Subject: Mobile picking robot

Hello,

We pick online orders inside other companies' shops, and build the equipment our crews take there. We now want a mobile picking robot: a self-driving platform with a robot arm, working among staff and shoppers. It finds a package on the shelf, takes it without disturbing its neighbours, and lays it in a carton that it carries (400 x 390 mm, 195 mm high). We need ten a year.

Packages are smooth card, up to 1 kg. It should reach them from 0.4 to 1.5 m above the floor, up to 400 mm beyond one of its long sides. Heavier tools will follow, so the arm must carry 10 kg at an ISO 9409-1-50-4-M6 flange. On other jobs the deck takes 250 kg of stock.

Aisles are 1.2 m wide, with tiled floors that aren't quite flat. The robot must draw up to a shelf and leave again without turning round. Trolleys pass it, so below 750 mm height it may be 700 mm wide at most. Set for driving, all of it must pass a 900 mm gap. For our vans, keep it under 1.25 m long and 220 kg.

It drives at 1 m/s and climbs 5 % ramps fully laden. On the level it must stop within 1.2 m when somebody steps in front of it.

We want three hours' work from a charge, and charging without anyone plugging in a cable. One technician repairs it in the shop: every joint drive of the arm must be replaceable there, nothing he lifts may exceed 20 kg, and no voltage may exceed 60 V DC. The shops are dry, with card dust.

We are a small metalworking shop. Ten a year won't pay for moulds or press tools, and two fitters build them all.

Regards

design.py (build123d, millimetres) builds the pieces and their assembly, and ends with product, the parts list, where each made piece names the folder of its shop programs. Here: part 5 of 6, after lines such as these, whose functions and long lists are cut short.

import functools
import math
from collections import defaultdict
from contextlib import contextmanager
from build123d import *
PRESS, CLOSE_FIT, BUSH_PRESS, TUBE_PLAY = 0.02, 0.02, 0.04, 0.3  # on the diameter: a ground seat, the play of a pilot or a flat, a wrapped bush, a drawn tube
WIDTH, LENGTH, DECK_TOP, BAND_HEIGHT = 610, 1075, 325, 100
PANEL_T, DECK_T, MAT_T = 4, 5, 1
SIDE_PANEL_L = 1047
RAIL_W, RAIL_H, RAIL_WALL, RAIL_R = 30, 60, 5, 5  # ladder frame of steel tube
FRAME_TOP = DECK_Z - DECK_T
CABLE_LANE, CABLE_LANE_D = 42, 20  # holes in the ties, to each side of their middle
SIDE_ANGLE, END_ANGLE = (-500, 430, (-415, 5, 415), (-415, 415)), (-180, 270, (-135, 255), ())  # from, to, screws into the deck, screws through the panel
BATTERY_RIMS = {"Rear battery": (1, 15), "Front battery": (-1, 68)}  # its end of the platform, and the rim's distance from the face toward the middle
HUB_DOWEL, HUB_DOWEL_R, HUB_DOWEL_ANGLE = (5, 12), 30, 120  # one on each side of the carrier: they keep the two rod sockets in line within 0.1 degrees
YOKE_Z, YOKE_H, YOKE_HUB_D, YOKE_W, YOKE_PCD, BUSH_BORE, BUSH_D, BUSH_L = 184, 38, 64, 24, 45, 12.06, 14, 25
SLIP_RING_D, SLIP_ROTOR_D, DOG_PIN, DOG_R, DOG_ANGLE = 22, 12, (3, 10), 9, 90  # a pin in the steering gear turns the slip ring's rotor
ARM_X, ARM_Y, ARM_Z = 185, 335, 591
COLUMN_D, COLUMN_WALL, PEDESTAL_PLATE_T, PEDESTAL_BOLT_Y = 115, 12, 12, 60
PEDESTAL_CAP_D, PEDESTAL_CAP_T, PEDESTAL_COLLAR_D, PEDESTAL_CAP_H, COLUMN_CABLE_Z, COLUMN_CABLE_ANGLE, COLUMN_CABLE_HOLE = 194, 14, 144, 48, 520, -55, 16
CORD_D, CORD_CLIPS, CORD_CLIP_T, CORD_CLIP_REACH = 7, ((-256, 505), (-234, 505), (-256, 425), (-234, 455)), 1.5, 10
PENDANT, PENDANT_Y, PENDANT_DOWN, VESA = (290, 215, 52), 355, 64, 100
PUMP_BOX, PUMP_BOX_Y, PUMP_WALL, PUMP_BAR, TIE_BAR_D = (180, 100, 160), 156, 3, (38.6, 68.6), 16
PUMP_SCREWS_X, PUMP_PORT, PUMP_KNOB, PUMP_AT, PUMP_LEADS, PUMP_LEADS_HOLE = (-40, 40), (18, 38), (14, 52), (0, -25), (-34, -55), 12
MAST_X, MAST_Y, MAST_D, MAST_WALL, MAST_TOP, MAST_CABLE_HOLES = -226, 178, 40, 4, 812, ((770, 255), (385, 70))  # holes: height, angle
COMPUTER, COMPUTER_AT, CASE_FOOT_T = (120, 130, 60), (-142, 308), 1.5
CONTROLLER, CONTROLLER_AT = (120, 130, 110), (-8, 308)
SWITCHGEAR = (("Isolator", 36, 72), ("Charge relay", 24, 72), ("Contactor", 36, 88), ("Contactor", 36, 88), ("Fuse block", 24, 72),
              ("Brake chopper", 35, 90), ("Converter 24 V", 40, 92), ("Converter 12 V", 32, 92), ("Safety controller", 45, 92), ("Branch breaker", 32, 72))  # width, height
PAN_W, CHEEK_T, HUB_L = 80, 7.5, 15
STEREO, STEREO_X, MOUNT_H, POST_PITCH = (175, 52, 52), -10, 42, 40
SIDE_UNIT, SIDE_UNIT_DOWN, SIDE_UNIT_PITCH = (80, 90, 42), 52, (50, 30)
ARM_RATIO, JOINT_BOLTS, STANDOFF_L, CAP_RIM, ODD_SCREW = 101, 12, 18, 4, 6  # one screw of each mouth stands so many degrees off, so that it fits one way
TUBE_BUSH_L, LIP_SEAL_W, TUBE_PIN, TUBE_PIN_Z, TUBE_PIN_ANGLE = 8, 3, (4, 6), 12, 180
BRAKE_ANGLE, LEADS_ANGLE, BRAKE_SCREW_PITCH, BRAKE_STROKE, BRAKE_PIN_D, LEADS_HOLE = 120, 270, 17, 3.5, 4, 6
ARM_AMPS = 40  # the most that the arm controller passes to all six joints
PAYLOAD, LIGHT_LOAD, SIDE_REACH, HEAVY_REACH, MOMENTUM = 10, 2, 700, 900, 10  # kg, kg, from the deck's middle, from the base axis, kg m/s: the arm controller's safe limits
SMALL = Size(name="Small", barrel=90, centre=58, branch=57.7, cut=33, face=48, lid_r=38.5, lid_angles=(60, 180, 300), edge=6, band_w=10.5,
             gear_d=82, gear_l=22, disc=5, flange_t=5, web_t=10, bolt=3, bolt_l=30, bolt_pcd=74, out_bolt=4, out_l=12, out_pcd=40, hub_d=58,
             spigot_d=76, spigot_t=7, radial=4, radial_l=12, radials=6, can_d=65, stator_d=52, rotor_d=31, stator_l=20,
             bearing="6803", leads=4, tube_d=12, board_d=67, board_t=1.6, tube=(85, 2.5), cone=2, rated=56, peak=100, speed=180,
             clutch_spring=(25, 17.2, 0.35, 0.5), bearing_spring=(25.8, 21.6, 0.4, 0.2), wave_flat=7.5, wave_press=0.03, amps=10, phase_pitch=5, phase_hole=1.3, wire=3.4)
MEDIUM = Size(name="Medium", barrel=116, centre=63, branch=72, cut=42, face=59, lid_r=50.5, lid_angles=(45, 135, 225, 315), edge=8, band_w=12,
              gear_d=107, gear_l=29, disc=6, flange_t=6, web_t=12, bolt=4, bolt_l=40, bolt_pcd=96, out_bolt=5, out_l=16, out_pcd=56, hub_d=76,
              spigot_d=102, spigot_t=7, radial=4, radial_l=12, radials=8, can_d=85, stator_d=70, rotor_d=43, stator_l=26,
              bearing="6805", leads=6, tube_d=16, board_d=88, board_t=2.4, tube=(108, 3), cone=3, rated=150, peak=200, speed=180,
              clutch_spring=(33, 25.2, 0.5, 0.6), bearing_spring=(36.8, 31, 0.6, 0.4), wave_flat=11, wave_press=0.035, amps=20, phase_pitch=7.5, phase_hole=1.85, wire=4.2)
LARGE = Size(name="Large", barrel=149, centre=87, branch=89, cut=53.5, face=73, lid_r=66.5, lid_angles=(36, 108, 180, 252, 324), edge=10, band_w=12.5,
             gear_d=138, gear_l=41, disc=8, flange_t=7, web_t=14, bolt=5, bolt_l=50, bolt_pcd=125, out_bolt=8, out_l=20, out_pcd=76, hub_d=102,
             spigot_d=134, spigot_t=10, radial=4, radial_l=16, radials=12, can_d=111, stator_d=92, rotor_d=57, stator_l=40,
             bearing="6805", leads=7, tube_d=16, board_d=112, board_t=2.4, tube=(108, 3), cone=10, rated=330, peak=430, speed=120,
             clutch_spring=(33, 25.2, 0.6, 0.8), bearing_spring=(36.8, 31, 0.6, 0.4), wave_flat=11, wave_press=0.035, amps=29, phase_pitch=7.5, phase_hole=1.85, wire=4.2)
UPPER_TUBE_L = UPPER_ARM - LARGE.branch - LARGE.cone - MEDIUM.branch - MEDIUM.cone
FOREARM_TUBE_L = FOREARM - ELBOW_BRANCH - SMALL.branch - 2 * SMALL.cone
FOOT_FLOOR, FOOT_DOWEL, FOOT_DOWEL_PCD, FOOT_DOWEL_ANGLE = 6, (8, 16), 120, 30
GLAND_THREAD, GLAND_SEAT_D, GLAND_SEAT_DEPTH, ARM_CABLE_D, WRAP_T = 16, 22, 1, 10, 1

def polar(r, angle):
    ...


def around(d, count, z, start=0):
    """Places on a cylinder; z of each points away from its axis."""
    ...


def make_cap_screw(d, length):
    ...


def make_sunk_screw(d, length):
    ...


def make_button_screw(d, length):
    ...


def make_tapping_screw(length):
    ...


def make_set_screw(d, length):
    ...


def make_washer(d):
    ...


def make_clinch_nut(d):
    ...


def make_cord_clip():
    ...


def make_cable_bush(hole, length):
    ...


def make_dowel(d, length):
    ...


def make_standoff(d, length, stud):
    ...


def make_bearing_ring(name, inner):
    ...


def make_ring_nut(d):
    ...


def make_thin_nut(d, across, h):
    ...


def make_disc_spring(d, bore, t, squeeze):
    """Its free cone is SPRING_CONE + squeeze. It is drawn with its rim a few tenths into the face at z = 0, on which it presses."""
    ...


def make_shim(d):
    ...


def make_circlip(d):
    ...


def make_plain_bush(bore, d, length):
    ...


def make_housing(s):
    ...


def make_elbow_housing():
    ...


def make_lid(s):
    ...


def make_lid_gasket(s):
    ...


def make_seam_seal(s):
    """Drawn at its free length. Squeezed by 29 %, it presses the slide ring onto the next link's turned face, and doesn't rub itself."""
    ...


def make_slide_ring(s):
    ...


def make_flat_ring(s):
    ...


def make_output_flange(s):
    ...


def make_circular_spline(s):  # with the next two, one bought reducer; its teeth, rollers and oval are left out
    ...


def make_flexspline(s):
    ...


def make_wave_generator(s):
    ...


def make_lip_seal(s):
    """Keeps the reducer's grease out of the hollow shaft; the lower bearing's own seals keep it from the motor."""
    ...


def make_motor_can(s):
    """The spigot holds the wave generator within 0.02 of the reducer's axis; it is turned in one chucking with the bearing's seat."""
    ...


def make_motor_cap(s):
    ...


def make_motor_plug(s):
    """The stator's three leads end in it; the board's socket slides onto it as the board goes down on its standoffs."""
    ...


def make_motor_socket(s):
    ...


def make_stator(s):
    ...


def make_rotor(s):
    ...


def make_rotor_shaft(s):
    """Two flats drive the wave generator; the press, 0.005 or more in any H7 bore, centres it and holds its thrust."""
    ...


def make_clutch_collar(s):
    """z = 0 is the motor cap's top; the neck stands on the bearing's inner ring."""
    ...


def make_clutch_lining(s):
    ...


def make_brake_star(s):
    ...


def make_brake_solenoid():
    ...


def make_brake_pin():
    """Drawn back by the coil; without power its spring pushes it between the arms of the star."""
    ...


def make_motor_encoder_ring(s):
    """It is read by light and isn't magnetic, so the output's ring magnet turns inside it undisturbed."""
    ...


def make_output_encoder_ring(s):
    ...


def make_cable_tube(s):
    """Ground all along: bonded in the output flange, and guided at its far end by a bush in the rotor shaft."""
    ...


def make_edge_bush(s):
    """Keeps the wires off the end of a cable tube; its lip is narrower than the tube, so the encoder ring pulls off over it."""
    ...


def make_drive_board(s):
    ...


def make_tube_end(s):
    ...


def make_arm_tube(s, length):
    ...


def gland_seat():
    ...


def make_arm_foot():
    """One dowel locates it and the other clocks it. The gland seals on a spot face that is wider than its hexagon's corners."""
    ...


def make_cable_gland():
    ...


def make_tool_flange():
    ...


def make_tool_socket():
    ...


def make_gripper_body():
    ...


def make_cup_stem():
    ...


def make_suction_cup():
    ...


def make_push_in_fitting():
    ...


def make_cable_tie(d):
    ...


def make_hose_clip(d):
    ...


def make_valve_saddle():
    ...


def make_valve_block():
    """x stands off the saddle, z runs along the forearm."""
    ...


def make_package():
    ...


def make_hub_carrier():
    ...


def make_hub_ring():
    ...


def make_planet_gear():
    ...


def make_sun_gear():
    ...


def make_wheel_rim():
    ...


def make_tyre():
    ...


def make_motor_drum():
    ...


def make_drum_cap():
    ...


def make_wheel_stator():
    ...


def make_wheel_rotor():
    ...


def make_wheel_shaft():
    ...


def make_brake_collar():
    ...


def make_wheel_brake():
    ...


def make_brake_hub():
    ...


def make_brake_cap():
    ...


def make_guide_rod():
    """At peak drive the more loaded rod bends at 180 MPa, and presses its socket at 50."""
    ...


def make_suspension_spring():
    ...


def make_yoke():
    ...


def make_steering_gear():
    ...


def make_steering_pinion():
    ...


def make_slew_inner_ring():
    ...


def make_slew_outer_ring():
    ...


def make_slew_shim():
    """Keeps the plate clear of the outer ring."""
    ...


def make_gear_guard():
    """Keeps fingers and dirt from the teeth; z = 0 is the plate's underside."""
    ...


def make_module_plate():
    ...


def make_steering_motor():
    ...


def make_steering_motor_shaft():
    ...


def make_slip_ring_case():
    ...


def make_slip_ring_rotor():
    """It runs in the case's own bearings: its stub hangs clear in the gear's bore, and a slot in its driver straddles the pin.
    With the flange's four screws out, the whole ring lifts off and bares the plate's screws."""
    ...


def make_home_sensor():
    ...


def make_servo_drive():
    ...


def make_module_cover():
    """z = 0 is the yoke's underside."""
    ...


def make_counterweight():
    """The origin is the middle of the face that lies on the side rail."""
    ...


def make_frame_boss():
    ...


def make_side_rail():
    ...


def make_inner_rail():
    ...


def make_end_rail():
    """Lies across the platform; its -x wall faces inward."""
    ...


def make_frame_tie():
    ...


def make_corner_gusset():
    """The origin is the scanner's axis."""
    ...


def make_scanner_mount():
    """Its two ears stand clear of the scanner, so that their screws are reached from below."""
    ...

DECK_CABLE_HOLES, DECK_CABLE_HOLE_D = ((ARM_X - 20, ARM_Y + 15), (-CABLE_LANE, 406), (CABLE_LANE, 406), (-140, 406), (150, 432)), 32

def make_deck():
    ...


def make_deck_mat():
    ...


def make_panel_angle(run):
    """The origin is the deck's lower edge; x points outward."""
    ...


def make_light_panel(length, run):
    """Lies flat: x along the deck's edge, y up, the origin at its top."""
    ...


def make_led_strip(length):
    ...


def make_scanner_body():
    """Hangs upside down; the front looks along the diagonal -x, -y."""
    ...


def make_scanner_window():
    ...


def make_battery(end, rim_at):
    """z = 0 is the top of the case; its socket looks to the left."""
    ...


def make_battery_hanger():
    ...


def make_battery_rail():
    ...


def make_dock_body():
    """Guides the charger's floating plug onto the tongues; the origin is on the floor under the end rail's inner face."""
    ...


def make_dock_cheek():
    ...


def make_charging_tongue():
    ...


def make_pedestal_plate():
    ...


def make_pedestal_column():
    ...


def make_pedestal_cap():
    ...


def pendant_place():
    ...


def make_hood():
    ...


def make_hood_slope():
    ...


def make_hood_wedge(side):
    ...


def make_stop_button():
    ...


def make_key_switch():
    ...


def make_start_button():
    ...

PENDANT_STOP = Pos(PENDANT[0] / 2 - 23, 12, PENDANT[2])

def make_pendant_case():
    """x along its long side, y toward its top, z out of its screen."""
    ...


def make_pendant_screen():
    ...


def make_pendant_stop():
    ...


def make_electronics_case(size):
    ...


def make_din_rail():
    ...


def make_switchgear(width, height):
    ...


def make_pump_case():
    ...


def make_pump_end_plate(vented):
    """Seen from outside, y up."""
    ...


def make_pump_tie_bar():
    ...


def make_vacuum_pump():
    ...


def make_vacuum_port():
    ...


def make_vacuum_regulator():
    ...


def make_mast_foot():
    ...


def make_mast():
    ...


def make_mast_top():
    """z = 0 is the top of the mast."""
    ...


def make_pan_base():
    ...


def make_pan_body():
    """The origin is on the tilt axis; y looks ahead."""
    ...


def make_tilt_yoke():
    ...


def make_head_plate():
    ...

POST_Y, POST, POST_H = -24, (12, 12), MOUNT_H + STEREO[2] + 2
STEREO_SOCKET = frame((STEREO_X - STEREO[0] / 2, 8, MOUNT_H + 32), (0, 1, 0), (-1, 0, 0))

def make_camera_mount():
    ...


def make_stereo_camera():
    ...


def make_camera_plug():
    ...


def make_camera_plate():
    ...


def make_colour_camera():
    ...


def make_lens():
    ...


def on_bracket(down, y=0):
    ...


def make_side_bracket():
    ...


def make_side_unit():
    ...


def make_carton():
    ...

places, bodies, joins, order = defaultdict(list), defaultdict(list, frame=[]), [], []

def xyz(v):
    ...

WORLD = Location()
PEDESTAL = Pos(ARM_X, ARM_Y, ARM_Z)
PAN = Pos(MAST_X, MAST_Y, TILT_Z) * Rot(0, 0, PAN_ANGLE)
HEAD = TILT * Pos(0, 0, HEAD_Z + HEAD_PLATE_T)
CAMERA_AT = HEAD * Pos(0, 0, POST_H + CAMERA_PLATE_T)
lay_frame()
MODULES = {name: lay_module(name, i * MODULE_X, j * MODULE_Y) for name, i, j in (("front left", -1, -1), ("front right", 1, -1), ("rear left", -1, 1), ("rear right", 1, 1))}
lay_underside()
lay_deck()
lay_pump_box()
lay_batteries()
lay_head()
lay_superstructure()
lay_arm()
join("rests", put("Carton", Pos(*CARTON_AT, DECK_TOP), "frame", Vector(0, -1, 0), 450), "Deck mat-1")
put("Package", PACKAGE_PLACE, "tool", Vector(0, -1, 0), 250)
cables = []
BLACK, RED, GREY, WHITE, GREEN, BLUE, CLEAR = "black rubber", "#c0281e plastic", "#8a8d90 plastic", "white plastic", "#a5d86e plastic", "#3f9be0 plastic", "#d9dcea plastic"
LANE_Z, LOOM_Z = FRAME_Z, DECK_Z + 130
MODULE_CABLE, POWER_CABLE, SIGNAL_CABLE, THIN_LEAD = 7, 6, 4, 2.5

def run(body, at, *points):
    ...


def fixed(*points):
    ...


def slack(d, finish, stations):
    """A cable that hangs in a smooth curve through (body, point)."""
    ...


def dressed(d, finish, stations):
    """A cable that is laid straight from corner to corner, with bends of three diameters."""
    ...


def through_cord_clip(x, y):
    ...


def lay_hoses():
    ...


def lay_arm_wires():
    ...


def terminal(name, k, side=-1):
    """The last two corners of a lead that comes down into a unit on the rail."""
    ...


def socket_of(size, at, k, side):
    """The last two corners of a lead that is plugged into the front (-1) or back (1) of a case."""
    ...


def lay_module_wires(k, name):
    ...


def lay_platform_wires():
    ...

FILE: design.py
def lay_outside_cables():
    gland = PEDESTAL * gland_seat()
    inlet = Pos(ARM_X, ARM_Y, 0) * around(COLUMN_D, 1, COLUMN_CABLE_Z, COLUMN_CABLE_ANGLE)[0]
    x, y = DECK_CABLE_HOLES[0]
    loop = fixed((84, 214, 596), (66, 196, 556), (88, 190, 516), (136, 195, 497), (201, 212, 498))
    slack(ARM_CABLE_D, GREY, run("frame", gland, (0, 0, -4), (0, 0, 28)) + loop + fixed((240, 240, 512)) + run("frame", inlet, (0, 0, 20), (0, 0, -14))
          + fixed((ARM_X, ARM_Y - 4, 480), (x, y, 400), (x, y, FRAME_TOP), (x - 6, y + 22, LANE_Z + 2), (154, 404, LANE_Z), (150, 430, LANE_Z + 18), (150, 430, 370), (122, 412, 412), (60, 412, 400), (40, 402, 362))
          + socket_of(CONTROLLER, CONTROLLER_AT, 7, 1))
    cables.append({"d": ARM_CABLE_D + 2 * WRAP_T, "finish": BLACK, "through": cables[-1]["through"][2:2 + len(loop)]})  # its spiral wrap, drawn closed
    upper, lower = (Pos(MAST_X, MAST_Y, 0) * around(MAST_D, 1, *hole)[0] for hole in MAST_CABLE_HOLES)
    projector = HEAD * on_bracket(SIDE_UNIT_DOWN)
    loops = ((GREEN, run("tilt", CAMERA_AT, (STEREO_X - 10, POST_Y - 4, 22), (STEREO_X - 11, POST_Y - 18, 20))
              + run("tilt", WORLD, (-301, 85, 1055), (-326, 70, 1005), (-361, 60, 966), (-400, 70, 935), (-428, 100, 920), (-420, 135, 905)) + fixed((-380, 150, 850), (-300, 128, 784))),
             (WHITE, run("tilt", HEAD * STEREO_SOCKET, (0, 0, 32), (0, 0, 55)) + run("tilt", WORLD, (-416, 244, 1040), (-408, 280, 1008), (-384, 292, 955), (-380, 258, 892)) + fixed((-406, 210, 860), (-396, 185, 821), (-356, 160, 806), (-292, 136, 790))),
             (BLACK, run("tilt", projector, (SIDE_UNIT[0] / 2 - 12, -36, 0), (SIDE_UNIT[0] / 2 - 12, -36, -22)) + fixed((-348, 160, 890), (-347, 148, 846), (-320, 135, 810), (-275, 126, 784))),
             (BLACK, run("pan", PAN, (-PAN_W / 2, -28, -36), (-PAN_W / 2 - 12, -34, -44)) + fixed((-280, 118, 826), (-256, 108, 784), (-212, 112, 750), (-180, 140, 752), (-190, 132, 786), (-222, 118, 786))))
    for k, (finish, loop) in enumerate(loops):
        x, y = polar(3.6, 90 * k + 45)
        down = fixed((MAST_X + x, MAST_Y + y, MAST_CABLE_HOLES[0][0] - 30), (MAST_X + x, MAST_Y + y, MAST_CABLE_HOLES[0][0] - 60),
                     (MAST_X + x, MAST_Y + y, MAST_CABLE_HOLES[1][0] + 60), (MAST_X + x, MAST_Y + y, MAST_CABLE_HOLES[1][0] + 30))
        end = socket_of(COMPUTER, COMPUTER_AT, 8 + k, -1) if k < 3 else fixed((-190, 240, 412), (-150, 310, 440), (-106, 400, 452)) + terminal("contactor 2", 3)
        slack(SIGNAL_CABLE, finish, loop + run("frame", upper, (x, y, 14), (x, y, -4)) + down + run("frame", lower, (x, y, -4), (x, y, 14)) + end)
    ends = (fixed(*through_cord_clip(*CORD_CLIPS[2]), (-236, 384, 338), (-206, 392, 356), (-150, 400, 362)) + socket_of(COMPUTER, COMPUTER_AT, 12, 1)[1:],  # the touch panel's own cord, then that of its stop button
            fixed(*through_cord_clip(*CORD_CLIPS[3]), (-220, 412, 366), (-190, 412, 432), (-120, 420, 462), (20, 430, 466), (72, 438, 452)) + terminal("safety", 2)[1:])
    for k, (clip, end) in enumerate(zip(CORD_CLIPS, ends)):
        slack(CORD_D, BLACK, run("frame", pendant_place(), *[(-PENDANT[0] / 2 - out, 60 + 16 * k, 24) for out in (0, 25)])
              + fixed((-222 + 18 * k, 554 - 6 * k, 450), (-234 + 20 * k, 564 - 8 * k, 395), (-244 + 22 * k, 554, 348), *through_cord_clip(*clip)) + end)
    dressed(THIN_LEAD, GREY, run("frame", pendant_place() * PENDANT_STOP, (0, 0, -18), (0, 0, -24)))


lay_hoses()
lay_arm_wires()
for number, module in enumerate(MODULES):
    lay_module_wires(number, module)
lay_platform_wires()
lay_outside_cables()

# ================================================================ the product
ALLOY, EXTRUDED, SHEET, CASTING = "aluminium 6061-T6", "aluminium 6063-T6", "aluminium 5052-H32", "aluminium A356"
STEEL, TEMPERED, STAINLESS, NYLON, RUBBER = "mild steel S235", "alloy steel 42CrMo4", "stainless steel 304", "PA12", "rubber NBR"

def threads(part):
    return [{"male": hole.get("male", False), "d": hole["tap"], "pitch": hole["pitch"], "from": xyz(hole["at"]), "to": xyz(Vector(hole["at"]) + Vector(hole["along"]) * hole["tap_depth"])}
            for hole in part.holes if "tap" in hole]


def made(name, material, finish, **more):
    return {"folder": name.lower().replace(" ", "_"), "material": material, "finish": finish, **more}


def bought(what, finish, grams, threaded=None, **more):
    return {"bought": what, "finish": finish, "grams": grams, **({"threads": threads(threaded)} if threaded else {}), **more}


STEERING = [f"{name} steering" for name in MODULES]
SHOW = [{"light": True, "seconds": 0.3},
        {"move": {"roll": 400, "elbow": -12, "wrist 1": 12, "pan": 30, "tilt": -25}, "seconds": 1.2},
        {"move": {**dict.fromkeys(STEERING, 90), "pan": -64, "tilt": -10}, "seconds": 0.6},
        {"move": {"base": 95, "shoulder": -8, "elbow": -5, "wrist 1": -60, "wrist 2": 25, "wrist 3": 90}, "seconds": 1.3},
        {"move": {"shoulder": 12, "elbow": -32, "wrist 1": -53, "wrist 2": 0}, "seconds": 0.7},
        {"move": {"base": 0, "shoulder": -5, "elbow": -5, "wrist 1": 10, "wrist 3": 0, "pan": 150, "tilt": -45}, "seconds": 1.5},
        {"move": {**dict.fromkeys(STEERING, 0), "shoulder": 8, "elbow": 6, "wrist 1": -7}, "seconds": 0.8}]

if __name__ == "__main__":
    assembly = Compound(children=[
        *[at * make_inner_rail() for at in places["Inner rail"]],  # Inner rail
        *[at * make_frame_tie() for at in places["Frame tie"]],  # Frame tie
        *[at * make_end_rail() for at in places["End rail"]],  # End rail
        *[at * make_side_rail() for at in places["Side rail"]],  # Side rail
        *[at * make_corner_gusset() for at in places["Corner gusset"]],  # Corner gusset
        *[at * make_frame_boss() for at in places["Frame boss"]],  # Frame boss
        *[at * make_cable_bush(CABLE_LANE_D, RAIL_W) for at in places["Frame bush"]],  # Frame bush
        *[at * make_counterweight() for at in places["Counterweight"]],  # Counterweight
        *[at * make_hub_carrier() for at in places["Hub carrier"]],  # Hub carrier
        *[at * make_hub_ring() for at in places["Hub ring gear"]],  # Hub ring gear
        *[at * make_sun_gear() for at in places["Sun gear"]],  # Sun gear
        *[at * make_planet_gear() for at in places["Planet gear"]],  # Planet gear
        *[at * make_wheel_rim() for at in places["Wheel rim"]],  # Wheel rim
        *[at * make_tyre() for at in places["Tyre"]],  # Tyre
        *[at * make_motor_drum() for at in places["Motor drum"]],  # Motor drum
        *[at * make_cable_bush(SMALL.leads + 2, 7) for at in places["Small lead bush"]],  # Small lead bush
        *[at * make_wheel_stator() for at in places["Wheel stator"]],  # Wheel stator
        *[at * make_wheel_shaft() for at in places["Wheel shaft"]],  # Wheel shaft
        *[at * make_wheel_rotor() for at in places["Wheel rotor"]],  # Wheel rotor
        *[at * make_drum_cap() for at in places["Drum cap"]],  # Drum cap
        *[at * make_brake_collar() for at in places["Brake collar"]],  # Brake collar
        *[at * make_wheel_brake() for at in places["Wheel brake"]],  # Wheel brake
        *[at * make_brake_hub() for at in places["Brake hub"]],  # Brake hub
        *[at * make_brake_cap() for at in places["Brake cap"]],  # Brake cap
        *[at * make_cable_bush(LEADS_HOLE, 3) for at in places["Brake lead bush"]],  # Brake lead bush
        *[at * make_suspension_spring() for at in places["Suspension spring"]],  # Suspension spring
        *[at * make_yoke() for at in places["Yoke"]],  # Yoke
        *[at * make_plain_bush(BUSH_BORE, BUSH_D, BUSH_L) for at in places["Guide bush"]],  # Guide bush
        *[at * make_module_cover() for at in places["Module cover"]],  # Module cover
        *[at * make_servo_drive() for at in places["Servo drive"]],  # Servo drive
        *[at * make_guide_rod() for at in places["Guide rod"]],  # Guide rod
        *[at * make_gear_guard() for at in places["Gear guard"]],  # Gear guard
        *[at * make_steering_gear() for at in places["Steering gear"]],  # Steering gear
        *[at * make_slew_inner_ring() for at in places["Slew inner ring"]],  # Slew inner ring
        *[at * make_slew_outer_ring() for at in places["Slew outer ring"]],  # Slew outer ring
        *[at * make_slew_shim() for at in places["Slew shim"]],  # Slew shim
        *[at * make_module_plate() for at in places["Module plate"]],  # Module plate
        *[at * make_steering_motor() for at in places["Steering motor"]],  # Steering motor
        *[at * make_steering_motor_shaft() for at in places["Steering motor shaft"]],  # Steering motor shaft
        *[at * make_steering_pinion() for at in places["Steering pinion"]],  # Steering pinion
        *[at * make_slip_ring_case() for at in places["Slip ring"]],  # Slip ring
        *[at * make_slip_ring_rotor() for at in places["Slip ring rotor"]],  # Slip ring rotor
        *[at * make_home_sensor() for at in places["Home sensor"]],  # Home sensor
        *[at * make_scanner_body() for at in places["Scanner"]],  # Scanner
        *[at * make_scanner_window() for at in places["Scanner window"]],  # Scanner window
        *[at * make_scanner_mount() for at in places["Scanner mount"]],  # Scanner mount
        *[at * make_led_strip(900) for at in places["Side LED strip"]],  # Side LED strip
        *[at * make_led_strip(400) for at in places["End LED strip"]],  # End LED strip
        *[at * make_dock_body() for at in places["Dock body"]],  # Dock body
        *[at * make_dock_cheek() for at in places["Dock cheek"]],  # Dock cheek
        *[at * make_charging_tongue() for at in places["Charging tongue"]],  # Charging tongue
        *[at * make_deck() for at in places["Deck"]],  # Deck
        *[at * make_cable_bush(DECK_CABLE_HOLE_D, DECK_T) for at in places["Deck bush"]],  # Deck bush
        *[at * make_panel_angle(SIDE_ANGLE) for at in places["Side angle"]],  # Side angle
        *[at * make_panel_angle(END_ANGLE) for at in places["End angle"]],  # End angle
        *[at * make_light_panel(SIDE_PANEL_L, SIDE_ANGLE) for at in places["Side light panel"]],  # Side light panel
        *[at * make_light_panel(WIDTH, END_ANGLE) for at in places["End light panel"]],  # End light panel
        *[at * make_deck_mat() for at in places["Deck mat"]],  # Deck mat
        *[at * make_pump_end_plate(False) for at in places["Pump end plate"]],  # Pump end plate
        *[at * make_cable_bush(PUMP_LEADS_HOLE, PUMP_WALL) for at in places["Pump lead bush"]],  # Pump lead bush
        *[at * make_vacuum_pump() for at in places["Vacuum pump"]],  # Vacuum pump
        *[at * make_vacuum_port() for at in places["Vacuum port"]],  # Vacuum port
        *[at * make_ring_nut(16) for at in places["Ring nut M16"]],  # Ring nut M16
        *[at * make_pump_tie_bar() for at in places["Pump tie bar"]],  # Pump tie bar
        *[at * make_pump_case() for at in places["Pump case"]],  # Pump case
        *[at * make_pump_end_plate(True) for at in places["Pump vent plate"]],  # Pump vent plate
        *[at * make_vacuum_regulator() for at in places["Vacuum regulator"]],  # Vacuum regulator
        *[at * make_battery_rail() for at in places["Battery rail"]],  # Battery rail
        *[at * make_battery(*BATTERY_RIMS["Rear battery"]) for at in places["Rear battery"]],  # Rear battery
        *[at * make_battery_hanger() for at in places["Battery hanger"]],  # Battery hanger
        *[at * make_battery(*BATTERY_RIMS["Front battery"]) for at in places["Front battery"]],  # Front battery
        *[at * make_mast_foot() for at in places["Mast foot"]],  # Mast foot
        *[at * make_mast() for at in places["Mast"]],  # Mast
        *[at * make_pan_base() for at in places["Pan base"]],  # Pan base
        *[at * make_pan_body() for at in places["Pan body"]],  # Pan body
        *[at * make_tilt_yoke() for at in places["Tilt yoke"]],  # Tilt yoke
        *[at * make_mast_top() for at in places["Mast top"]],  # Mast top
        *[at * make_head_plate() for at in places["Head plate"]],  # Head plate
        *[at * make_camera_mount() for at in places["Camera mount"]],  # Camera mount
        *[at * make_side_bracket() for at in places["Side bracket"]],  # Side bracket
        *[at * make_side_unit() for at in places["Side unit"]],  # Side unit
        *[at * make_stereo_camera() for at in places["Stereo camera"]],  # Stereo camera
        *[at * make_camera_plug() for at in places["Stereo camera plug"]],  # Stereo camera plug
        *[at * make_camera_plate() for at in places["Camera plate"]],  # Camera plate
        *[at * make_colour_camera() for at in places["Colour camera"]],  # Colour camera
        *[at * make_lens() for at in places["Lens"]],  # Lens
        *[at * make_pedestal_plate() for at in places["Pedestal plate"]],  # Pedestal plate
        *[at * make_pedestal_column() for at in places["Pedestal column"]],  # Pedestal column
        *[at * make_electronics_case(COMPUTER) for at in places["Computer"]],  # Computer
        *[at * make_electronics_case(CONTROLLER) for at in places["Arm controller"]],  # Arm controller
        *[at * make_din_rail() for at in places["DIN rail"]],  # DIN rail
        *[at * make_switchgear(*SWITCHGEAR[0][1:]) for at in places["Isolator"]],  # Isolator
        *[at * make_switchgear(*SWITCHGEAR[1][1:]) for at in places["Charge relay"]],  # Charge relay
        *[at * make_switchgear(*SWITCHGEAR[2][1:]) for at in places["Contactor"]],  # Contactor
        *[at * make_switchgear(*SWITCHGEAR[4][1:]) for at in places["Fuse block"]],  # Fuse block
        *[at * make_switchgear(*SWITCHGEAR[5][1:]) for at in places["Brake chopper"]],  # Brake chopper
        *[at * make_switchgear(*SWITCHGEAR[6][1:]) for at in places["Converter 24 V"]],  # Converter 24 V
        *[at * make_switchgear(*SWITCHGEAR[7][1:]) for at in places["Converter 12 V"]],  # Converter 12 V
        *[at * make_switchgear(*SWITCHGEAR[8][1:]) for at in places["Safety controller"]],  # Safety controller
        *[at * make_switchgear(*SWITCHGEAR[9][1:]) for at in places["Branch breaker"]],  # Branch breaker
        *[at * make_hood_wedge(1) for at in places["Long hood wedge"]],  # Long hood wedge
        *[at * make_hood_wedge(-1) for at in places["Short hood wedge"]],  # Short hood wedge
        *[at * make_cord_clip() for at in places["Cord clip"]],  # Cord clip
        *[at * make_hood_slope() for at in places["Hood slope"]],  # Hood slope
        *[at * make_stop_button() for at in places["Stop button"]],  # Stop button
        *[at * make_ring_nut(22) for at in places["Ring nut M22"]],  # Ring nut M22
        *[at * make_key_switch() for at in places["Key switch"]],  # Key switch
        *[at * make_start_button() for at in places["Start button"]],  # Start button
        *[at * make_hood() for at in places["Hood"]],  # Hood
        *[at * make_pendant_case() for at in places["Touch panel"]],  # Touch panel
        *[at * make_pendant_screen() for at in places["Touch panel screen"]],  # Touch panel screen
        *[at * make_pendant_stop() for at in places["Touch panel stop"]],  # Touch panel stop
        *[at * make_pedestal_cap() for at in places["Pedestal cap"]],  # Pedestal cap
        *[at * make_cable_bush(COLUMN_CABLE_HOLE, COLUMN_WALL) for at in places["Column bush"]],  # Column bush
        *[at * make_arm_foot() for at in places["Arm foot"]],  # Arm foot
        *[at * make_cable_gland() for at in places["Cable gland"]],  # Cable gland
        *[at * make_housing(LARGE) for at in places["Large housing"]],  # Large housing
        *[at * make_motor_can(LARGE) for at in places["Large motor can"]],  # Large motor can
        *[at * make_stator(LARGE) for at in places["Large stator"]],  # Large stator
        *[at * make_rotor_shaft(LARGE) for at in places["Large rotor shaft"]],  # Large rotor shaft
        *[at * make_rotor(LARGE) for at in places["Large rotor"]],  # Large rotor
        *[at * make_disc_spring(*LARGE.bearing_spring) for at in places["Large bearing spring"]],  # Large bearing spring
        *[at * make_motor_cap(LARGE) for at in places["Large motor cap"]],  # Large motor cap
        *[at * make_motor_plug(LARGE) for at in places["Large motor plug"]],  # Large motor plug
        *[at * make_disc_spring(*LARGE.clutch_spring) for at in places["Large clutch spring"]],  # Large clutch spring
        *[at * make_standoff(3, STANDOFF_L, 8) for at in places["Standoff M3x18"]],  # Standoff M3x18
        *[at * make_brake_solenoid() for at in places["Brake solenoid"]],  # Brake solenoid
        *[at * make_brake_pin() for at in places["Brake pin"]],  # Brake pin
        *[at * make_brake_star(LARGE) for at in places["Large brake star"]],  # Large brake star
        *[at * make_shim(25) for at in places["Clutch shim 25"]],  # Clutch shim 25
        *[at * make_circlip(25) for at in places["Circlip 25"]],  # Circlip 25
        *[at * make_motor_encoder_ring(LARGE) for at in places["Large motor encoder ring"]],  # Large motor encoder ring
        *[at * make_circular_spline(LARGE) for at in places["Large circular spline"]],  # Large circular spline
        *[at * make_flexspline(LARGE) for at in places["Large flexspline"]],  # Large flexspline
        *[at * make_wave_generator(LARGE) for at in places["Large wave generator"]],  # Large wave generator
        *[at * make_lip_seal(LARGE) for at in places["Large lip seal"]],  # Large lip seal
        *[at * make_plain_bush(LARGE.tube_d, LARGE.tube_d + 2 + BUSH_PRESS, TUBE_BUSH_L) for at in places["Large tube bush"]],  # Large tube bush
        *[at * make_clutch_collar(LARGE) for at in places["Large clutch collar"]],  # Large clutch collar
        *[at * make_clutch_lining(LARGE) for at in places["Large clutch lining"]],  # Large clutch lining
        *[at * make_output_flange(LARGE) for at in places["Large output flange"]],  # Large output flange
        *[at * make_cable_tube(LARGE) for at in places["Large cable tube"]],  # Large cable tube
        *[at * make_edge_bush(LARGE) for at in places["Large edge bush"]],  # Large edge bush
        *[at * make_output_encoder_ring(LARGE) for at in places["Large output encoder ring"]],  # Large output encoder ring
        *[at * make_drive_board(LARGE) for at in places["Large drive board"]],  # Large drive board
        *[at * make_motor_socket(LARGE) for at in places["Large motor socket"]],  # Large motor socket
        *[at * make_lid_gasket(LARGE) for at in places["Large lid gasket"]],  # Large lid gasket
        *[at * make_lid(LARGE) for at in places["Large lid"]],  # Large lid
        *[at * make_seam_seal(LARGE) for at in places["Large seam seal"]],  # Large seam seal
        *[at * make_slide_ring(LARGE) for at in places["Large slide ring"]],  # Large slide ring
        *[at * make_flat_ring(LARGE) for at in places["Large foot ring"]],  # Large foot ring
        *[at * make_flat_ring(LARGE) for at in places["Large flat ring"]],  # Large flat ring
        *[at * make_arm_tube(LARGE, UPPER_TUBE_L) for at in places["Upper arm tube"]],  # Upper arm tube
        *[at * make_tube_end(LARGE) for at in places["Large tube end"]],  # Large tube end
        *[at * make_tube_end(MEDIUM) for at in places["Medium tube end"]],  # Medium tube end
        *[at * make_flat_ring(LARGE) for at in places["Large collar ring"]],  # Large collar ring
        *[at * make_housing(MEDIUM) for at in places["Medium housing"]],  # Medium housing
        *[at * make_motor_can(MEDIUM) for at in places["Medium motor can"]],  # Medium motor can
        *[at * make_stator(MEDIUM) for at in places["Medium stator"]],  # Medium stator
        *[at * make_rotor_shaft(MEDIUM) for at in places["Medium rotor shaft"]],  # Medium rotor shaft
        *[at * make_rotor(MEDIUM) for at in places["Medium rotor"]],  # Medium rotor
        *[at * make_motor_cap(MEDIUM) for at in places["Medium motor cap"]],  # Medium motor cap
        *[at * make_motor_plug(MEDIUM) for at in places["Medium motor plug"]],  # Medium motor plug
        *[at * make_disc_spring(*MEDIUM.clutch_spring) for at in places["Medium clutch spring"]],  # Medium clutch spring
        *[at * make_circular_spline(MEDIUM) for at in places["Medium circular spline"]],  # Medium circular spline
        *[at * make_flexspline(MEDIUM) for at in places["Medium flexspline"]],  # Medium flexspline
        *[at * make_wave_generator(MEDIUM) for at in places["Medium wave generator"]],  # Medium wave generator
        *[at * make_output_flange(MEDIUM) for at in places["Medium output flange"]],  # Medium output flange
        *[at * make_cable_tube(MEDIUM) for at in places["Medium cable tube"]],  # Medium cable tube
        *[at * make_drive_board(MEDIUM) for at in places["Medium drive board"]],  # Medium drive board
        *[at * make_lid_gasket(MEDIUM) for at in places["Medium lid gasket"]],  # Medium lid gasket
        *[at * make_lid(MEDIUM) for at in places["Medium lid"]],  # Medium lid
        *[at * make_seam_seal(MEDIUM) for at in places["Medium seam seal"]],  # Medium seam seal
        *[at * make_slide_ring(MEDIUM) for at in places["Medium slide ring"]],  # Medium slide ring
        *[at * make_flat_ring(MEDIUM) for at in places["Medium collar ring"]],  # Medium collar ring
        *[at * make_elbow_housing() for at in places["Elbow housing"]],  # Elbow housing
        *[at * make_flat_ring(MEDIUM) for at in places["Medium flat ring"]],  # Medium flat ring
        *[at * make_arm_tube(SMALL, FOREARM_TUBE_L) for at in places["Forearm tube"]],  # Forearm tube
        *[at * make_tube_end(SMALL) for at in places["Small tube end"]],  # Small tube end
        *[at * make_flat_ring(SMALL) for at in places["Small collar ring"]],  # Small collar ring
        *[at * make_housing(SMALL) for at in places["Small housing"]],  # Small housing
        *[at * make_motor_can(SMALL) for at in places["Small motor can"]],  # Small motor can
        *[at * make_stator(SMALL) for at in places["Small stator"]],  # Small stator
        *[at * make_rotor_shaft(SMALL) for at in places["Small rotor shaft"]],  # Small rotor shaft
        *[at * make_rotor(SMALL) for at in places["Small rotor"]],  # Small rotor
        *[at * make_disc_spring(*SMALL.bearing_spring) for at in places["Small bearing spring"]],  # Small bearing spring
        *[at * make_motor_cap(SMALL) for at in places["Small motor cap"]],  # Small motor cap
        *[at * make_motor_plug(SMALL) for at in places["Small motor plug"]],  # Small motor plug
        *[at * make_disc_spring(*SMALL.clutch_spring) for at in places["Small clutch spring"]],  # Small clutch spring
        *[at * make_brake_star(SMALL) for at in places["Small brake star"]],  # Small brake star
        *[at * make_shim(17) for at in places["Clutch shim 17"]],  # Clutch shim 17
        *[at * make_circlip(17) for at in places["Circlip 17"]],  # Circlip 17
        *[at * make_motor_encoder_ring(SMALL) for at in places["Small motor encoder ring"]],  # Small motor encoder ring
        *[at * make_circular_spline(SMALL) for at in places["Small circular spline"]],  # Small circular spline
        *[at * make_flexspline(SMALL) for at in places["Small flexspline"]],  # Small flexspline
        *[at * make_wave_generator(SMALL) for at in places["Small wave generator"]],  # Small wave generator
        *[at * make_lip_seal(SMALL) for at in places["Small lip seal"]],  # Small lip seal
        *[at * make_plain_bush(SMALL.tube_d, SMALL.tube_d + 2 + BUSH_PRESS, TUBE_BUSH_L) for at in places["Small tube bush"]],  # Small tube bush
        *[at * make_clutch_collar(SMALL) for at in places["Small clutch collar"]],  # Small clutch collar
        *[at * make_clutch_lining(SMALL) for at in places["Small clutch lining"]],  # Small clutch lining
        *[at * make_output_flange(SMALL) for at in places["Small output flange"]],  # Small output flange
        *[at * make_cable_tube(SMALL) for at in places["Small cable tube"]],  # Small cable tube
        *[at * make_edge_bush(SMALL) for at in places["Small edge bush"]],  # Small edge bush
        *[at * make_output_encoder_ring(SMALL) for at in places["Small output encoder ring"]],  # Small output encoder ring
        *[at * make_drive_board(SMALL) for at in places["Small drive board"]],  # Small drive board
        *[at * make_motor_socket(SMALL) for at in places["Small motor socket"]],  # Small motor socket
        *[at * make_lid_gasket(SMALL) for at in places["Small lid gasket"]],  # Small lid gasket
        *[at * make_lid(SMALL) for at in places["Small lid"]],  # Small lid
        *[at * make_seam_seal(SMALL) for at in places["Small seam seal"]],  # Small seam seal
        *[at * make_slide_ring(SMALL) for at in places["Small slide ring"]],  # Small slide ring
        *[at * make_flat_ring(SMALL) for at in places["Small flat ring"]],  # Small flat ring
        *[at * make_tool_flange() for at in places["Tool flange"]],  # Tool flange
        *[at * make_tool_socket() for at in places["Tool socket"]],  # Tool socket
        *[at * make_flat_ring(SMALL) for at in places["Small tool ring"]],  # Small tool ring
        *[at * make_gripper_body() for at in places["Gripper body"]],  # Gripper body
        *[at * make_cup_stem() for at in places["Cup stem"]],  # Cup stem
        *[at * make_push_in_fitting() for at in places["Push-in fitting"]],  # Push-in fitting
        *[at * make_suction_cup() for at in places["Suction cup"]],  # Suction cup
        *[at * make_hose_clip(MAST_D) for at in places["Mast hose clip"]],  # Mast hose clip
        *[at * make_cable_tie(MAST_D) for at in places["Mast tie"]],  # Mast tie
        *[at * make_hose_clip(LARGE.tube[0]) for at in places["Upper arm hose clip"]],  # Upper arm hose clip
        *[at * make_cable_tie(LARGE.tube[0]) for at in places["Upper arm tie"]],  # Upper arm tie
        *[at * make_hose_clip(SMALL.tube[0]) for at in places["Forearm hose clip"]],  # Forearm hose clip
        *[at * make_cable_tie(SMALL.tube[0]) for at in places["Forearm tie"]],  # Forearm tie
        *[at * make_hose_clip(SMALL.barrel) for at in places["Wrist hose clip"]],  # Wrist hose clip
        *[at * make_cable_tie(SMALL.barrel) for at in places["Wrist tie"]],  # Wrist tie
        *[at * make_valve_saddle() for at in places["Valve saddle"]],  # Valve saddle
        *[at * make_valve_block() for at in places["Valve block"]],  # Valve block
        *[at * make_carton() for at in places["Carton"]],  # Carton
        *[at * make_package() for at in places["Package"]],  # Package
        *[at * make_bearing_ring("6801", True) for at in places["Bearing 6801 inner ring"]],  # Bearing 6801 inner ring
        *[at * make_bearing_ring("6801", False) for at in places["Bearing 6801 outer ring"]],  # Bearing 6801 outer ring
        *[at * make_bearing_ring("6803", True) for at in places["Bearing 6803 inner ring"]],  # Bearing 6803 inner ring
        *[at * make_bearing_ring("6803", False) for at in places["Bearing 6803 outer ring"]],  # Bearing 6803 outer ring
        *[at * make_bearing_ring("6805", True) for at in places["Bearing 6805 inner ring"]],  # Bearing 6805 inner ring
        *[at * make_bearing_ring("6805", False) for at in places["Bearing 6805 outer ring"]],  # Bearing 6805 outer ring
        *[at * make_button_screw(4, 6) for at in places["Button screw M4x6"]],  # Button screw M4x6
        *[at * make_button_screw(4, 8) for at in places["Button screw M4x8"]],  # Button screw M4x8
        *[at * make_button_screw(4, 12) for at in places["Button screw M4x12"]],  # Button screw M4x12
        *[at * make_cap_screw(2.5, 8) for at in places["Cap screw M2.5x8"]],  # Cap screw M2.5x8
        *[at * make_cap_screw(3, 8) for at in places["Cap screw M3x8"]],  # Cap screw M3x8
        *[at * make_cap_screw(3, 10) for at in places["Cap screw M3x10"]],  # Cap screw M3x10
        *[at * make_cap_screw(3, 12) for at in places["Cap screw M3x12"]],  # Cap screw M3x12
        *[at * make_cap_screw(3, 16) for at in places["Cap screw M3x16"]],  # Cap screw M3x16
        *[at * make_cap_screw(3, 25) for at in places["Cap screw M3x25"]],  # Cap screw M3x25
        *[at * make_cap_screw(3, 30) for at in places["Cap screw M3x30"]],  # Cap screw M3x30
        *[at * make_cap_screw(4, 6) for at in places["Cap screw M4x6"]],  # Cap screw M4x6
        *[at * make_cap_screw(4, 8) for at in places["Cap screw M4x8"]],  # Cap screw M4x8
        *[at * make_cap_screw(4, 10) for at in places["Cap screw M4x10"]],  # Cap screw M4x10
        *[at * make_cap_screw(4, 12) for at in places["Cap screw M4x12"]],  # Cap screw M4x12
        *[at * make_cap_screw(4, 16) for at in places["Cap screw M4x16"]],  # Cap screw M4x16
        *[at * make_cap_screw(4, 20) for at in places["Cap screw M4x20"]],  # Cap screw M4x20
        *[at * make_cap_screw(4, 30) for at in places["Cap screw M4x30"]],  # Cap screw M4x30
        *[at * make_cap_screw(4, 40) for at in places["Cap screw M4x40"]],  # Cap screw M4x40
        *[at * make_cap_screw(5, 10) for at in places["Cap screw M5x10"]],  # Cap screw M5x10
        *[at * make_cap_screw(5, 16) for at in places["Cap screw M5x16"]],  # Cap screw M5x16
        *[at * make_cap_screw(5, 20) for at in places["Cap screw M5x20"]],  # Cap screw M5x20
        *[at * make_cap_screw(5, 25) for at in places["Cap screw M5x25"]],  # Cap screw M5x25
        *[at * make_cap_screw(5, 50) for at in places["Cap screw M5x50"]],  # Cap screw M5x50
        *[at * make_cap_screw(6, 16) for at in places["Cap screw M6x16"]],  # Cap screw M6x16
        *[at * make_cap_screw(6, 20) for at in places["Cap screw M6x20"]],  # Cap screw M6x20
        *[at * make_cap_screw(6, 65) for at in places["Cap screw M6x65"]],  # Cap screw M6x65
        *[at * make_cap_screw(8, 20) for at in places["Cap screw M8x20"]],  # Cap screw M8x20
        *[at * make_cap_screw(8, 30) for at in places["Cap screw M8x30"]],  # Cap screw M8x30
        *[at * make_cap_screw(8, 45) for at in places["Cap screw M8x45"]],  # Cap screw M8x45
        *[at * make_clinch_nut(4) for at in places["Clinch nut M4"]],  # Clinch nut M4
        *[at * make_clinch_nut(5) for at in places["Clinch nut M5"]],  # Clinch nut M5
        *[at * make_dowel(*DOG_PIN) for at in places["Dowel 3x10"]],  # Dowel 3x10
        *[at * make_dowel(*TUBE_PIN) for at in places["Dowel 4x6"]],  # Dowel 4x6
        *[at * make_dowel(*HUB_DOWEL) for at in places["Dowel 5x12"]],  # Dowel 5x12
        *[at * make_dowel(6, 12) for at in places["Dowel 6x12"]],  # Dowel 6x12
        *[at * make_dowel(*FOOT_DOWEL) for at in places["Dowel 8x16"]],  # Dowel 8x16
        *[at * make_set_screw(5, 8) for at in places["Set screw M5x8"]],  # Set screw M5x8
        *[at * make_thin_nut(5, 8, 2.7) for at in places["Thin nut M5x0.5"]],  # Thin nut M5x0.5
        *[at * make_sunk_screw(3, 12) for at in places["Sunk screw M3x12"]],  # Sunk screw M3x12
        *[at * make_sunk_screw(4, 10) for at in places["Sunk screw M4x10"]],  # Sunk screw M4x10
        *[at * make_sunk_screw(4, 12) for at in places["Sunk screw M4x12"]],  # Sunk screw M4x12
        *[at * make_sunk_screw(4, 16) for at in places["Sunk screw M4x16"]],  # Sunk screw M4x16
        *[at * make_sunk_screw(5, 12) for at in places["Sunk screw M5x12"]],  # Sunk screw M5x12
        *[at * make_sunk_screw(5, 16) for at in places["Sunk screw M5x16"]],  # Sunk screw M5x16
        *[at * make_sunk_screw(6, 25) for at in places["Sunk screw M6x25"]],  # Sunk screw M6x25
        *[at * make_tapping_screw(9.5) for at in places["Tapping screw 2.9x9.5"]],  # Tapping screw 2.9x9.5
        *[at * make_tapping_screw(13) for at in places["Tapping screw 2.9x13"]],  # Tapping screw 2.9x13
        *[at * make_tapping_screw(16) for at in places["Tapping screw 2.9x16"]],  # Tapping screw 2.9x16
        *[at * make_washer(5) for at in places["Washer M5"]],  # Washer M5
        *[at * make_washer(6) for at in places["Washer M6"]],  # Washer M6
        *[at * make_washer(8) for at in places["Washer M8"]],  # Washer M8
    ])
    product = {
        "name": "Mobile order-picking robot",
        "yearly": 10,
        "pieces": {
            "Inner rail": made("Inner rail", STEEL, "black paint"),
            "Frame tie": made("Frame tie", STEEL, "black paint"),
            "End rail": made("End rail", STEEL, "black paint"),
            "Side rail": made("Side rail", STEEL, "black paint"),
            "Corner gusset": made("Corner gusset", STEEL, "black paint"),
            "Frame boss": made("Frame boss", STEEL, "black paint"),
            "Frame bush": bought("cable bush 20 x 30", "black plastic", 1.6, material="PA6"),
            "Counterweight": made("Counterweight", STEEL, "black paint"),
            "Hub carrier": bought("planetary wheel hub reducer 6:1 with wheel bearing, dowel holes and a D-bore", "steel", 720),
            "Hub ring gear": bought("planetary wheel hub reducer 6:1 with wheel bearing, dowel holes and a D-bore", "steel", 900, make_hub_ring()),
            "Sun gear": bought("planetary wheel hub reducer 6:1 with wheel bearing, dowel holes and a D-bore", "steel", 13),
            "Planet gear": bought("planetary wheel hub reducer 6:1 with wheel bearing, dowel holes and a D-bore", "steel", 80),
            "Wheel rim": made("Wheel rim", ALLOY, "aluminium"),
            "Tyre": bought("polyurethane tyre 160 x 30", "#3b2c2e rubber", 200, material="TPU"),
            "Motor drum": made("Motor drum", ALLOY, "aluminium"),
            "Small lead bush": bought("cable bush 6 x 7", "black plastic", 0.1, material="PA6"),
            "Wheel stator": bought("frameless brushless motor 70 x 24, 48 V 120 W 1.2 Nm", "copper", 360),
            "Wheel shaft": made("Wheel shaft", TEMPERED, "steel"),
            "Wheel rotor": bought("frameless brushless motor 70 x 24, 48 V 120 W 1.2 Nm", "steel", 170),
            "Drum cap": made("Drum cap", ALLOY, "aluminium"),
            "Brake collar": made("Brake collar", ALLOY, "aluminium"),
            "Wheel brake": bought("permanent-magnet brake 24 V 11 W 2 Nm, on without power, with encoder and a D-bore hub", "blackened steel", 210),
            "Brake hub": bought("permanent-magnet brake 24 V 11 W 2 Nm, on without power, with encoder and a D-bore hub", "blackened steel", 35),
            "Brake cap": made("Brake cap", ALLOY, "dark grey paint"),
            "Brake lead bush": bought("cable bush 6 x 3", "black plastic", 0.1, material="PA6"),
            "Suspension spring": made("Suspension spring", "spring steel", "blackened steel"),
            "Yoke": made("Yoke", ALLOY, "aluminium"),
            "Guide bush": bought("plain bush 12 x 14 x 25, self-lubricating bronze", "bronze", 9),
            "Module cover": made("Module cover", NYLON, "#e4e4d2 plastic"),
            "Servo drive": bought("servo drive 48 V 10 A with 24 V logic supply, brake output on a supply of its own, sensor input, CAN and safe torque off", "dark grey plastic", 45),
            "Guide rod": made("Guide rod", TEMPERED, "steel"),
            "Gear guard": made("Gear guard", NYLON, "black plastic"),
            "Steering gear": made("Steering gear", TEMPERED, "blackened steel"),
            "Slew inner ring": bought("crossed roller bearing RU66, 35 x 95 x 15", "steel", 200, make_slew_inner_ring()),
            "Slew outer ring": bought("crossed roller bearing RU66, 35 x 95 x 15", "steel", 420),
            "Slew shim": made("Slew shim", STAINLESS, "stainless steel"),
            "Module plate": made("Module plate", ALLOY, "aluminium"),
            "Steering motor": bought("brushless servo motor 45 mm, 48 V 70 W, with 26:1 gearhead and encoder, 3.2 Nm", "dark grey paint", 430, make_steering_motor()),
            "Steering motor shaft": bought("brushless servo motor 45 mm, 48 V 70 W, with 26:1 gearhead and encoder, 3.2 Nm", "steel", 30),
            "Steering pinion": made("Steering pinion", TEMPERED, "blackened steel"),
            "Slip ring": bought("capsule slip ring 22 mm with a slotted driver, 2 x 10 A and 8 x 2 A", "black plastic", 30),
            "Slip ring rotor": bought("capsule slip ring 22 mm with a slotted driver, 2 x 10 A and 8 x 2 A", "black plastic", 8),
            "Home sensor": bought("inductive proximity sensor M5 x 0.5, 24 V, range 1.5 mm", "stainless steel", 6, make_home_sensor()),
            "Scanner": bought("safety laser scanner 270 degrees, 24 V 6 W", "#f2cf1d paint", 1000, make_scanner_body()),
            "Scanner window": bought("safety laser scanner 270 degrees, 24 V 6 W", "black plastic", 200),
            "Scanner mount": made("Scanner mount", NYLON, "black plastic"),
            "Side LED strip": bought("RGB LED strip 24 V 6 W, 900 long", "white plastic", 25),
            "End LED strip": bought("RGB LED strip 24 V 3 W, 400 long", "white plastic", 12),
            "Dock body": made("Dock body", NYLON, "black plastic"),
            "Dock cheek": made("Dock cheek", ALLOY, "aluminium"),
            "Charging tongue": made("Charging tongue", "brass C260", "brass"),
            "Deck": made("Deck", ALLOY, "aluminium"),
            "Deck bush": bought("cable bush 32 x 5", "black plastic", 0.4, material="PA6"),
            "Side angle": made("Side angle", EXTRUDED, "aluminium"),
            "End angle": made("End angle", EXTRUDED, "aluminium"),
            "Side light panel": made("Side light panel", "acrylic", "#e3e0f8 plastic"),
            "End light panel": made("End light panel", "acrylic", "#e3e0f8 plastic"),
            "Deck mat": made("Deck mat", RUBBER, "#303030 rubber"),
            "Pump end plate": made("Pump end plate", SHEET, "#e2e4e6 paint"),
            "Pump lead bush": bought("cable bush 12 x 3", "black plastic", 0.1, material="PA6"),
            "Vacuum pump": bought("diaphragm vacuum pump 24 V 30 W", "dark grey paint", 900, make_vacuum_pump()),

            "Vacuum port": bought("bulkhead vacuum filter M16 with check valve and a 6 mm branch, for 12 mm hose", "black plastic", 35, make_vacuum_port()),
            "Ring nut M16": bought("panel nut M16 x 1", "black plastic", 2, make_ring_nut(16)),
            "Pump tie bar": made("Pump tie bar", ALLOY, "aluminium"),
            "Pump case": made("Pump case", EXTRUDED, "#3f97d4 paint"),
            "Pump vent plate": made("Pump vent plate", SHEET, "#e2e4e6 paint"),
            "Vacuum regulator": bought("panel vacuum regulator M16, bleed type, with vacuum switch 24 V and a 6 mm port", "dark grey plastic", 30, make_vacuum_regulator()),
            "Battery rail": made("Battery rail", EXTRUDED, "aluminium"),
            "Rear battery": bought("lithium-ion battery pack 48 V 30 Ah in a case with a flat lid, with protection, fuse and thermistor", "black plastic", 15000, make_battery(*BATTERY_RIMS["Rear battery"])),
            "Battery hanger": made("Battery hanger", ALLOY, "aluminium"),
            "Front battery": bought("lithium-ion battery pack 48 V 30 Ah in a case with a deep lid, with protection, fuse and thermistor", "black plastic", 15000, make_battery(*BATTERY_RIMS["Front battery"])),
            "Mast foot": made("Mast foot", ALLOY, "aluminium"),
            "Mast": made("Mast", ALLOY, "aluminium"),
            "Pan base": bought("pan-tilt servo unit 24 V 70 W with gears, brakes and encoders", "aluminium", 400, make_pan_base()),
            "Pan body": bought("pan-tilt servo unit 24 V 70 W with gears, brakes and encoders", "#b3a894 paint", 1050),
            "Tilt yoke": bought("pan-tilt servo unit 24 V 70 W with gears, brakes and encoders", "#9a8f7a paint", 350, make_tilt_yoke()),
            "Mast top": made("Mast top", ALLOY, "aluminium"),
            "Head plate": made("Head plate", ALLOY, "aluminium"),
            "Camera mount": made("Camera mount", NYLON, "black plastic"),
            "Side bracket": made("Side bracket", SHEET, "aluminium"),
            "Side unit": bought("pattern projector 12 V 8 W", "#3a3836 plastic", 220, make_side_unit()),
            "Stereo camera": bought("stereo 3D camera 12 V 9 W with pattern projector", "#1e84c0 paint", 550, make_stereo_camera()),
            "Stereo camera plug": bought("M12 plug, 8 pins", "black plastic", 20, make_camera_plug()),
            "Camera plate": made("Camera plate", ALLOY, "aluminium"),
            "Colour camera": bought("colour camera 12 V 3 W with C-mount", "aluminium", 110, make_colour_camera()),
            "Lens": bought("C-mount lens 6 mm", "black paint", 150, make_lens()),
            "Pedestal plate": made("Pedestal plate", ALLOY, "aluminium"),
            "Pedestal column": made("Pedestal column", ALLOY, "aluminium"),
            "Computer": bought("fanless industrial computer 24 V 60 W with CAN, Ethernet switch and switched outputs", "dark grey paint", 1300),
            "Arm controller": bought(f"robot arm controller 48 V 2000 W, limited to {ARM_AMPS} A, with 24 V logic supply, a safe zone output, and safe limits of joint angle, "
                                     f"of momentum to {MOMENTUM} kg m/s and, with more than {LIGHT_LOAD} kg, of side reach to {SIDE_REACH} mm and of reach from the base axis to {HEAVY_REACH} mm", "light grey paint", 2200),
            "DIN rail": bought("top-hat rail 35 x 7.5, EN 60715", "zinc steel", 100),
            "Isolator": bought("battery isolator switch with main fuse 60 V 80 A and two branch fuses 10 A", "light grey plastic", 260, material="PA6"),
            "Charge relay": bought("charge relay 60 V 15 A with blocking diode and fuse, coil 24 V", "light grey plastic", 140, material="PA6"),
            "Contactor": bought("DC contactor 60 V 80 A with precharge and two more poles of 6 A, coil 24 V", "light grey plastic", 420, material="PA6"),
            "Fuse block": bought("distribution block 60 V 80 A with fuses, one of 40 A and four of 10 A, and terminals for 24 V and signals", "light grey plastic", 130, material="PA6"),
            "Brake chopper": bought("braking chopper 48 V 300 W with resistor", "dark grey paint", 450, material="PA6"),
            "Converter 24 V": bought("DC converter 48 V to 24 V 360 W", "aluminium", 570, material="PA6"),
            "Converter 12 V": bought("DC converter 48 V to 12 V 60 W", "aluminium", 330, material="PA6"),
            "Safety controller": bought("safety controller 24 V, two channels, with timed outputs and Ethernet gateway", "#f2cf1d plastic", 300, material="PA6"),
            "Branch breaker": bought("electronic circuit breaker 24 V with current limit, six channels: 5, 3, 2, 2, 2 and 1 A", "light grey plastic", 160, material="PA6"),
            "Long hood wedge": made("Long hood wedge", ALLOY, "aluminium"),
            "Short hood wedge": made("Short hood wedge", ALLOY, "aluminium"),
            "Cord clip": bought("P-clip cable clamp for 7 mm cord", "black plastic", 1, material="PA6"),
            "Hood slope": made("Hood slope", SHEET, "aluminium"),
            "Stop button": bought("emergency stop button 22 mm, two contacts 24 V", "#c8202c plastic", 45, make_stop_button()),
            "Ring nut M22": bought("panel nut M22 x 1", "black plastic", 2, make_ring_nut(22)),
            "Key switch": bought("key switch 22 mm 24 V", "black plastic", 50, make_key_switch()),
            "Start button": bought("lit push button switch 16 mm 24 V", "#27c2a0 plastic", 15, make_start_button()),
            "Hood": made("Hood", SHEET, "aluminium"),
            "Touch panel": bought("touch panel 12 inch 12 V 15 W", "#c3dbec plastic", 1200, make_pendant_case()),
            "Touch panel screen": bought("touch panel 12 inch 12 V 15 W", "#8f979b plastic", 280),
            "Touch panel stop": bought("emergency stop button 16 mm, two contacts 24 V", "#e0443a plastic", 20, make_pendant_stop()),
            "Pedestal cap": made("Pedestal cap", ALLOY, "aluminium"),
            "Column bush": bought("cable bush 16 x 12", "black plastic", 0.3, material="PA6"),
            "Arm foot": made("Arm foot", ALLOY, "aluminium"),
            "Cable gland": bought("cable gland M16 x 1.5 for 5 to 10 mm", "nickel", 20, make_cable_gland()),
            "Large housing": made("Large housing", CASTING, "#8f8f90 paint"),
            "Large motor can": made("Large motor can", ALLOY, "aluminium"),
            "Large stator": bought("frameless brushless motor 92 x 40, 48 V 1000 W 4.8 Nm", "copper", 1020),
            "Large rotor shaft": made("Large rotor shaft", TEMPERED, "steel"),
            "Large rotor": bought("frameless brushless motor 92 x 40, 48 V 1000 W 4.8 Nm", "steel", 400),
            "Large bearing spring": bought("disc spring for ball bearings 36.8 x 31 x 0.6, 260 N", "blackened steel", 1.5, material="spring steel", flexible=True),
            "Large motor cap": made("Large motor cap", ALLOY, "aluminium"),
            "Large motor plug": bought("keyed motor plug, 3 poles, 40 A, for a lead of 7 mm", "black plastic", 5, material="PA6"),
            "Large clutch spring": bought("disc spring 33 x 25.2 x 0.6, cone 1.0, 480 N", "blackened steel", 1.7, material="spring steel", flexible=True),
            "Standoff M3x18": bought("hex standoff M3 x 18, male-female", "brass", 3, make_standoff(3, STANDOFF_L, 8)),
            "Brake solenoid": bought("spring-return pin solenoid 12 V 2 W with a hardened pin of 4 mm", "zinc steel", 10),
            "Brake pin": bought("spring-return pin solenoid 12 V 2 W with a hardened pin of 4 mm", "steel", 1.6),
            "Large brake star": made("Large brake star", STAINLESS, "stainless steel"),
            "Clutch shim 25": bought("shim ring DIN 988 25 x 35 x 0.5, chosen from 0.2 to 1.0", "steel", 1.8, material="spring steel"),
            "Circlip 25": bought("circlip DIN 471 25 x 1.2", "blackened steel", 1.9, material="spring steel", flexible=True),
            "Large motor encoder ring": bought("reflective optical encoder ring with hub, 907 lines, bore 25", "stainless steel", 18, material=STAINLESS),
            "Large circular spline": bought("hollow strain wave reducer size 32, 101:1, with crossed roller output bearing, motor pilot and a two-flat bore", "steel", 1650),
            "Large flexspline": bought("hollow strain wave reducer size 32, 101:1, with crossed roller output bearing, motor pilot and a two-flat bore", "steel", 620, make_flexspline(LARGE)),
            "Large wave generator": bought("hollow strain wave reducer size 32, 101:1, with crossed roller output bearing, motor pilot and a two-flat bore", "steel", 330),
            "Large lip seal": bought("shaft sealing ring 16 x 24 x 3", "black rubber", 1.5, material=RUBBER),
            "Large tube bush": bought("plain bush ISO 3547 16 x 18 x 8, lined with PTFE", "bronze", 3),
            "Large clutch collar": made("Large clutch collar", "steel C45", "steel"),
            "Large clutch lining": bought("friction lining 33 x 25.2 x 1", "#5a4a3a plastic", 0.7, material="phenolic laminate"),
            "Large output flange": made("Large output flange", ALLOY, "aluminium"),
            "Large cable tube": made("Large cable tube", STAINLESS, "stainless steel"),
            "Large edge bush": bought("flanged cable bush 14 x 5", "black plastic", 0.2, material="PA6"),
            "Large output encoder ring": bought("absolute encoder ring magnet, bore 16", "blackened steel", 8),
            "Large drive board": made("Large drive board", "FR4", "green"),
            "Large motor socket": bought("keyed board socket, 3 poles, 40 A", "black plastic", 4, material="PA6"),
            "Large lid gasket": made("Large lid gasket", RUBBER, "black rubber"),
            "Large lid": made("Large lid", NYLON, "#b9d9ee paint"),
            "Large seam seal": made("Large seam seal", "foam", "black rubber"),
            "Large slide ring": made("Large slide ring", "PTFE", "black plastic"),
            "Large foot ring": made("Large foot ring", RUBBER, "#d4d6d8 rubber", folder="large_flat_ring"),
            "Large flat ring": made("Large flat ring", RUBBER, "#8f8f90 rubber"),
            "Upper arm tube": made("Upper arm tube", EXTRUDED, "aluminium"),
            "Large tube end": made("Large tube end", ALLOY, "aluminium"),
            "Medium tube end": made("Medium tube end", ALLOY, "aluminium"),
            "Large collar ring": made("Large collar ring", RUBBER, "black rubber", folder="large_flat_ring"),
            "Medium housing": made("Medium housing", CASTING, "#8f8f90 paint"),
            "Medium motor can": made("Medium motor can", ALLOY, "aluminium"),
            "Medium stator": bought("frameless brushless motor 70 x 26, 48 V 700 W 2.2 Nm", "copper", 400),
            "Medium rotor shaft": made("Medium rotor shaft", TEMPERED, "steel"),
            "Medium rotor": bought("frameless brushless motor 70 x 26, 48 V 700 W 2.2 Nm", "steel", 150),
            "Medium motor cap": made("Medium motor cap", ALLOY, "aluminium"),
            "Medium motor plug": bought("keyed motor plug, 3 poles, 40 A, for a lead of 6 mm", "black plastic", 5, material="PA6"),
            "Medium clutch spring": bought("disc spring 33 x 25.2 x 0.5, cone 0.8, 220 N", "blackened steel", 1.4, material="spring steel", flexible=True),
            "Medium circular spline": bought("hollow strain wave reducer size 25, 101:1, with crossed roller output bearing, motor pilot and a two-flat bore", "steel", 860),
            "Medium flexspline": bought("hollow strain wave reducer size 25, 101:1, with crossed roller output bearing, motor pilot and a two-flat bore", "steel", 330, make_flexspline(MEDIUM)),
            "Medium wave generator": bought("hollow strain wave reducer size 25, 101:1, with crossed roller output bearing, motor pilot and a two-flat bore", "steel", 160),
            "Medium output flange": made("Medium output flange", ALLOY, "aluminium"),
            "Medium cable tube": made("Medium cable tube", STAINLESS, "stainless steel"),
            "Medium drive board": made("Medium drive board", "FR4", "green"),
            "Medium lid gasket": made("Medium lid gasket", RUBBER, "black rubber"),
            "Medium lid": made("Medium lid", NYLON, "#b9d9ee paint"),
            "Medium seam seal": made("Medium seam seal", "foam", "black rubber"),
            "Medium slide ring": made("Medium slide ring", "PTFE", "black plastic"),
            "Medium collar ring": made("Medium collar ring", RUBBER, "black rubber", folder="medium_flat_ring"),
            "Elbow housing": made("Elbow housing", CASTING, "#8f8f90 paint"),
            "Medium flat ring": made("Medium flat ring", RUBBER, "#8f8f90 rubber"),
            "Forearm tube": made("Forearm tube", EXTRUDED, "aluminium"),
            "Small tube end": made("Small tube end", ALLOY, "aluminium"),
            "Small collar ring": made("Small collar ring", RUBBER, "black rubber", folder="small_flat_ring"),
            "Small housing": made("Small housing", CASTING, "#8f8f90 paint"),
            "Small motor can": made("Small motor can", ALLOY, "aluminium"),
            "Small stator": bought("frameless brushless motor 52 x 20, 48 V 250 W 0.8 Nm", "copper", 170),
            "Small rotor shaft": made("Small rotor shaft", TEMPERED, "steel"),
            "Small rotor": bought("frameless brushless motor 52 x 20, 48 V 250 W 0.8 Nm", "steel", 60),
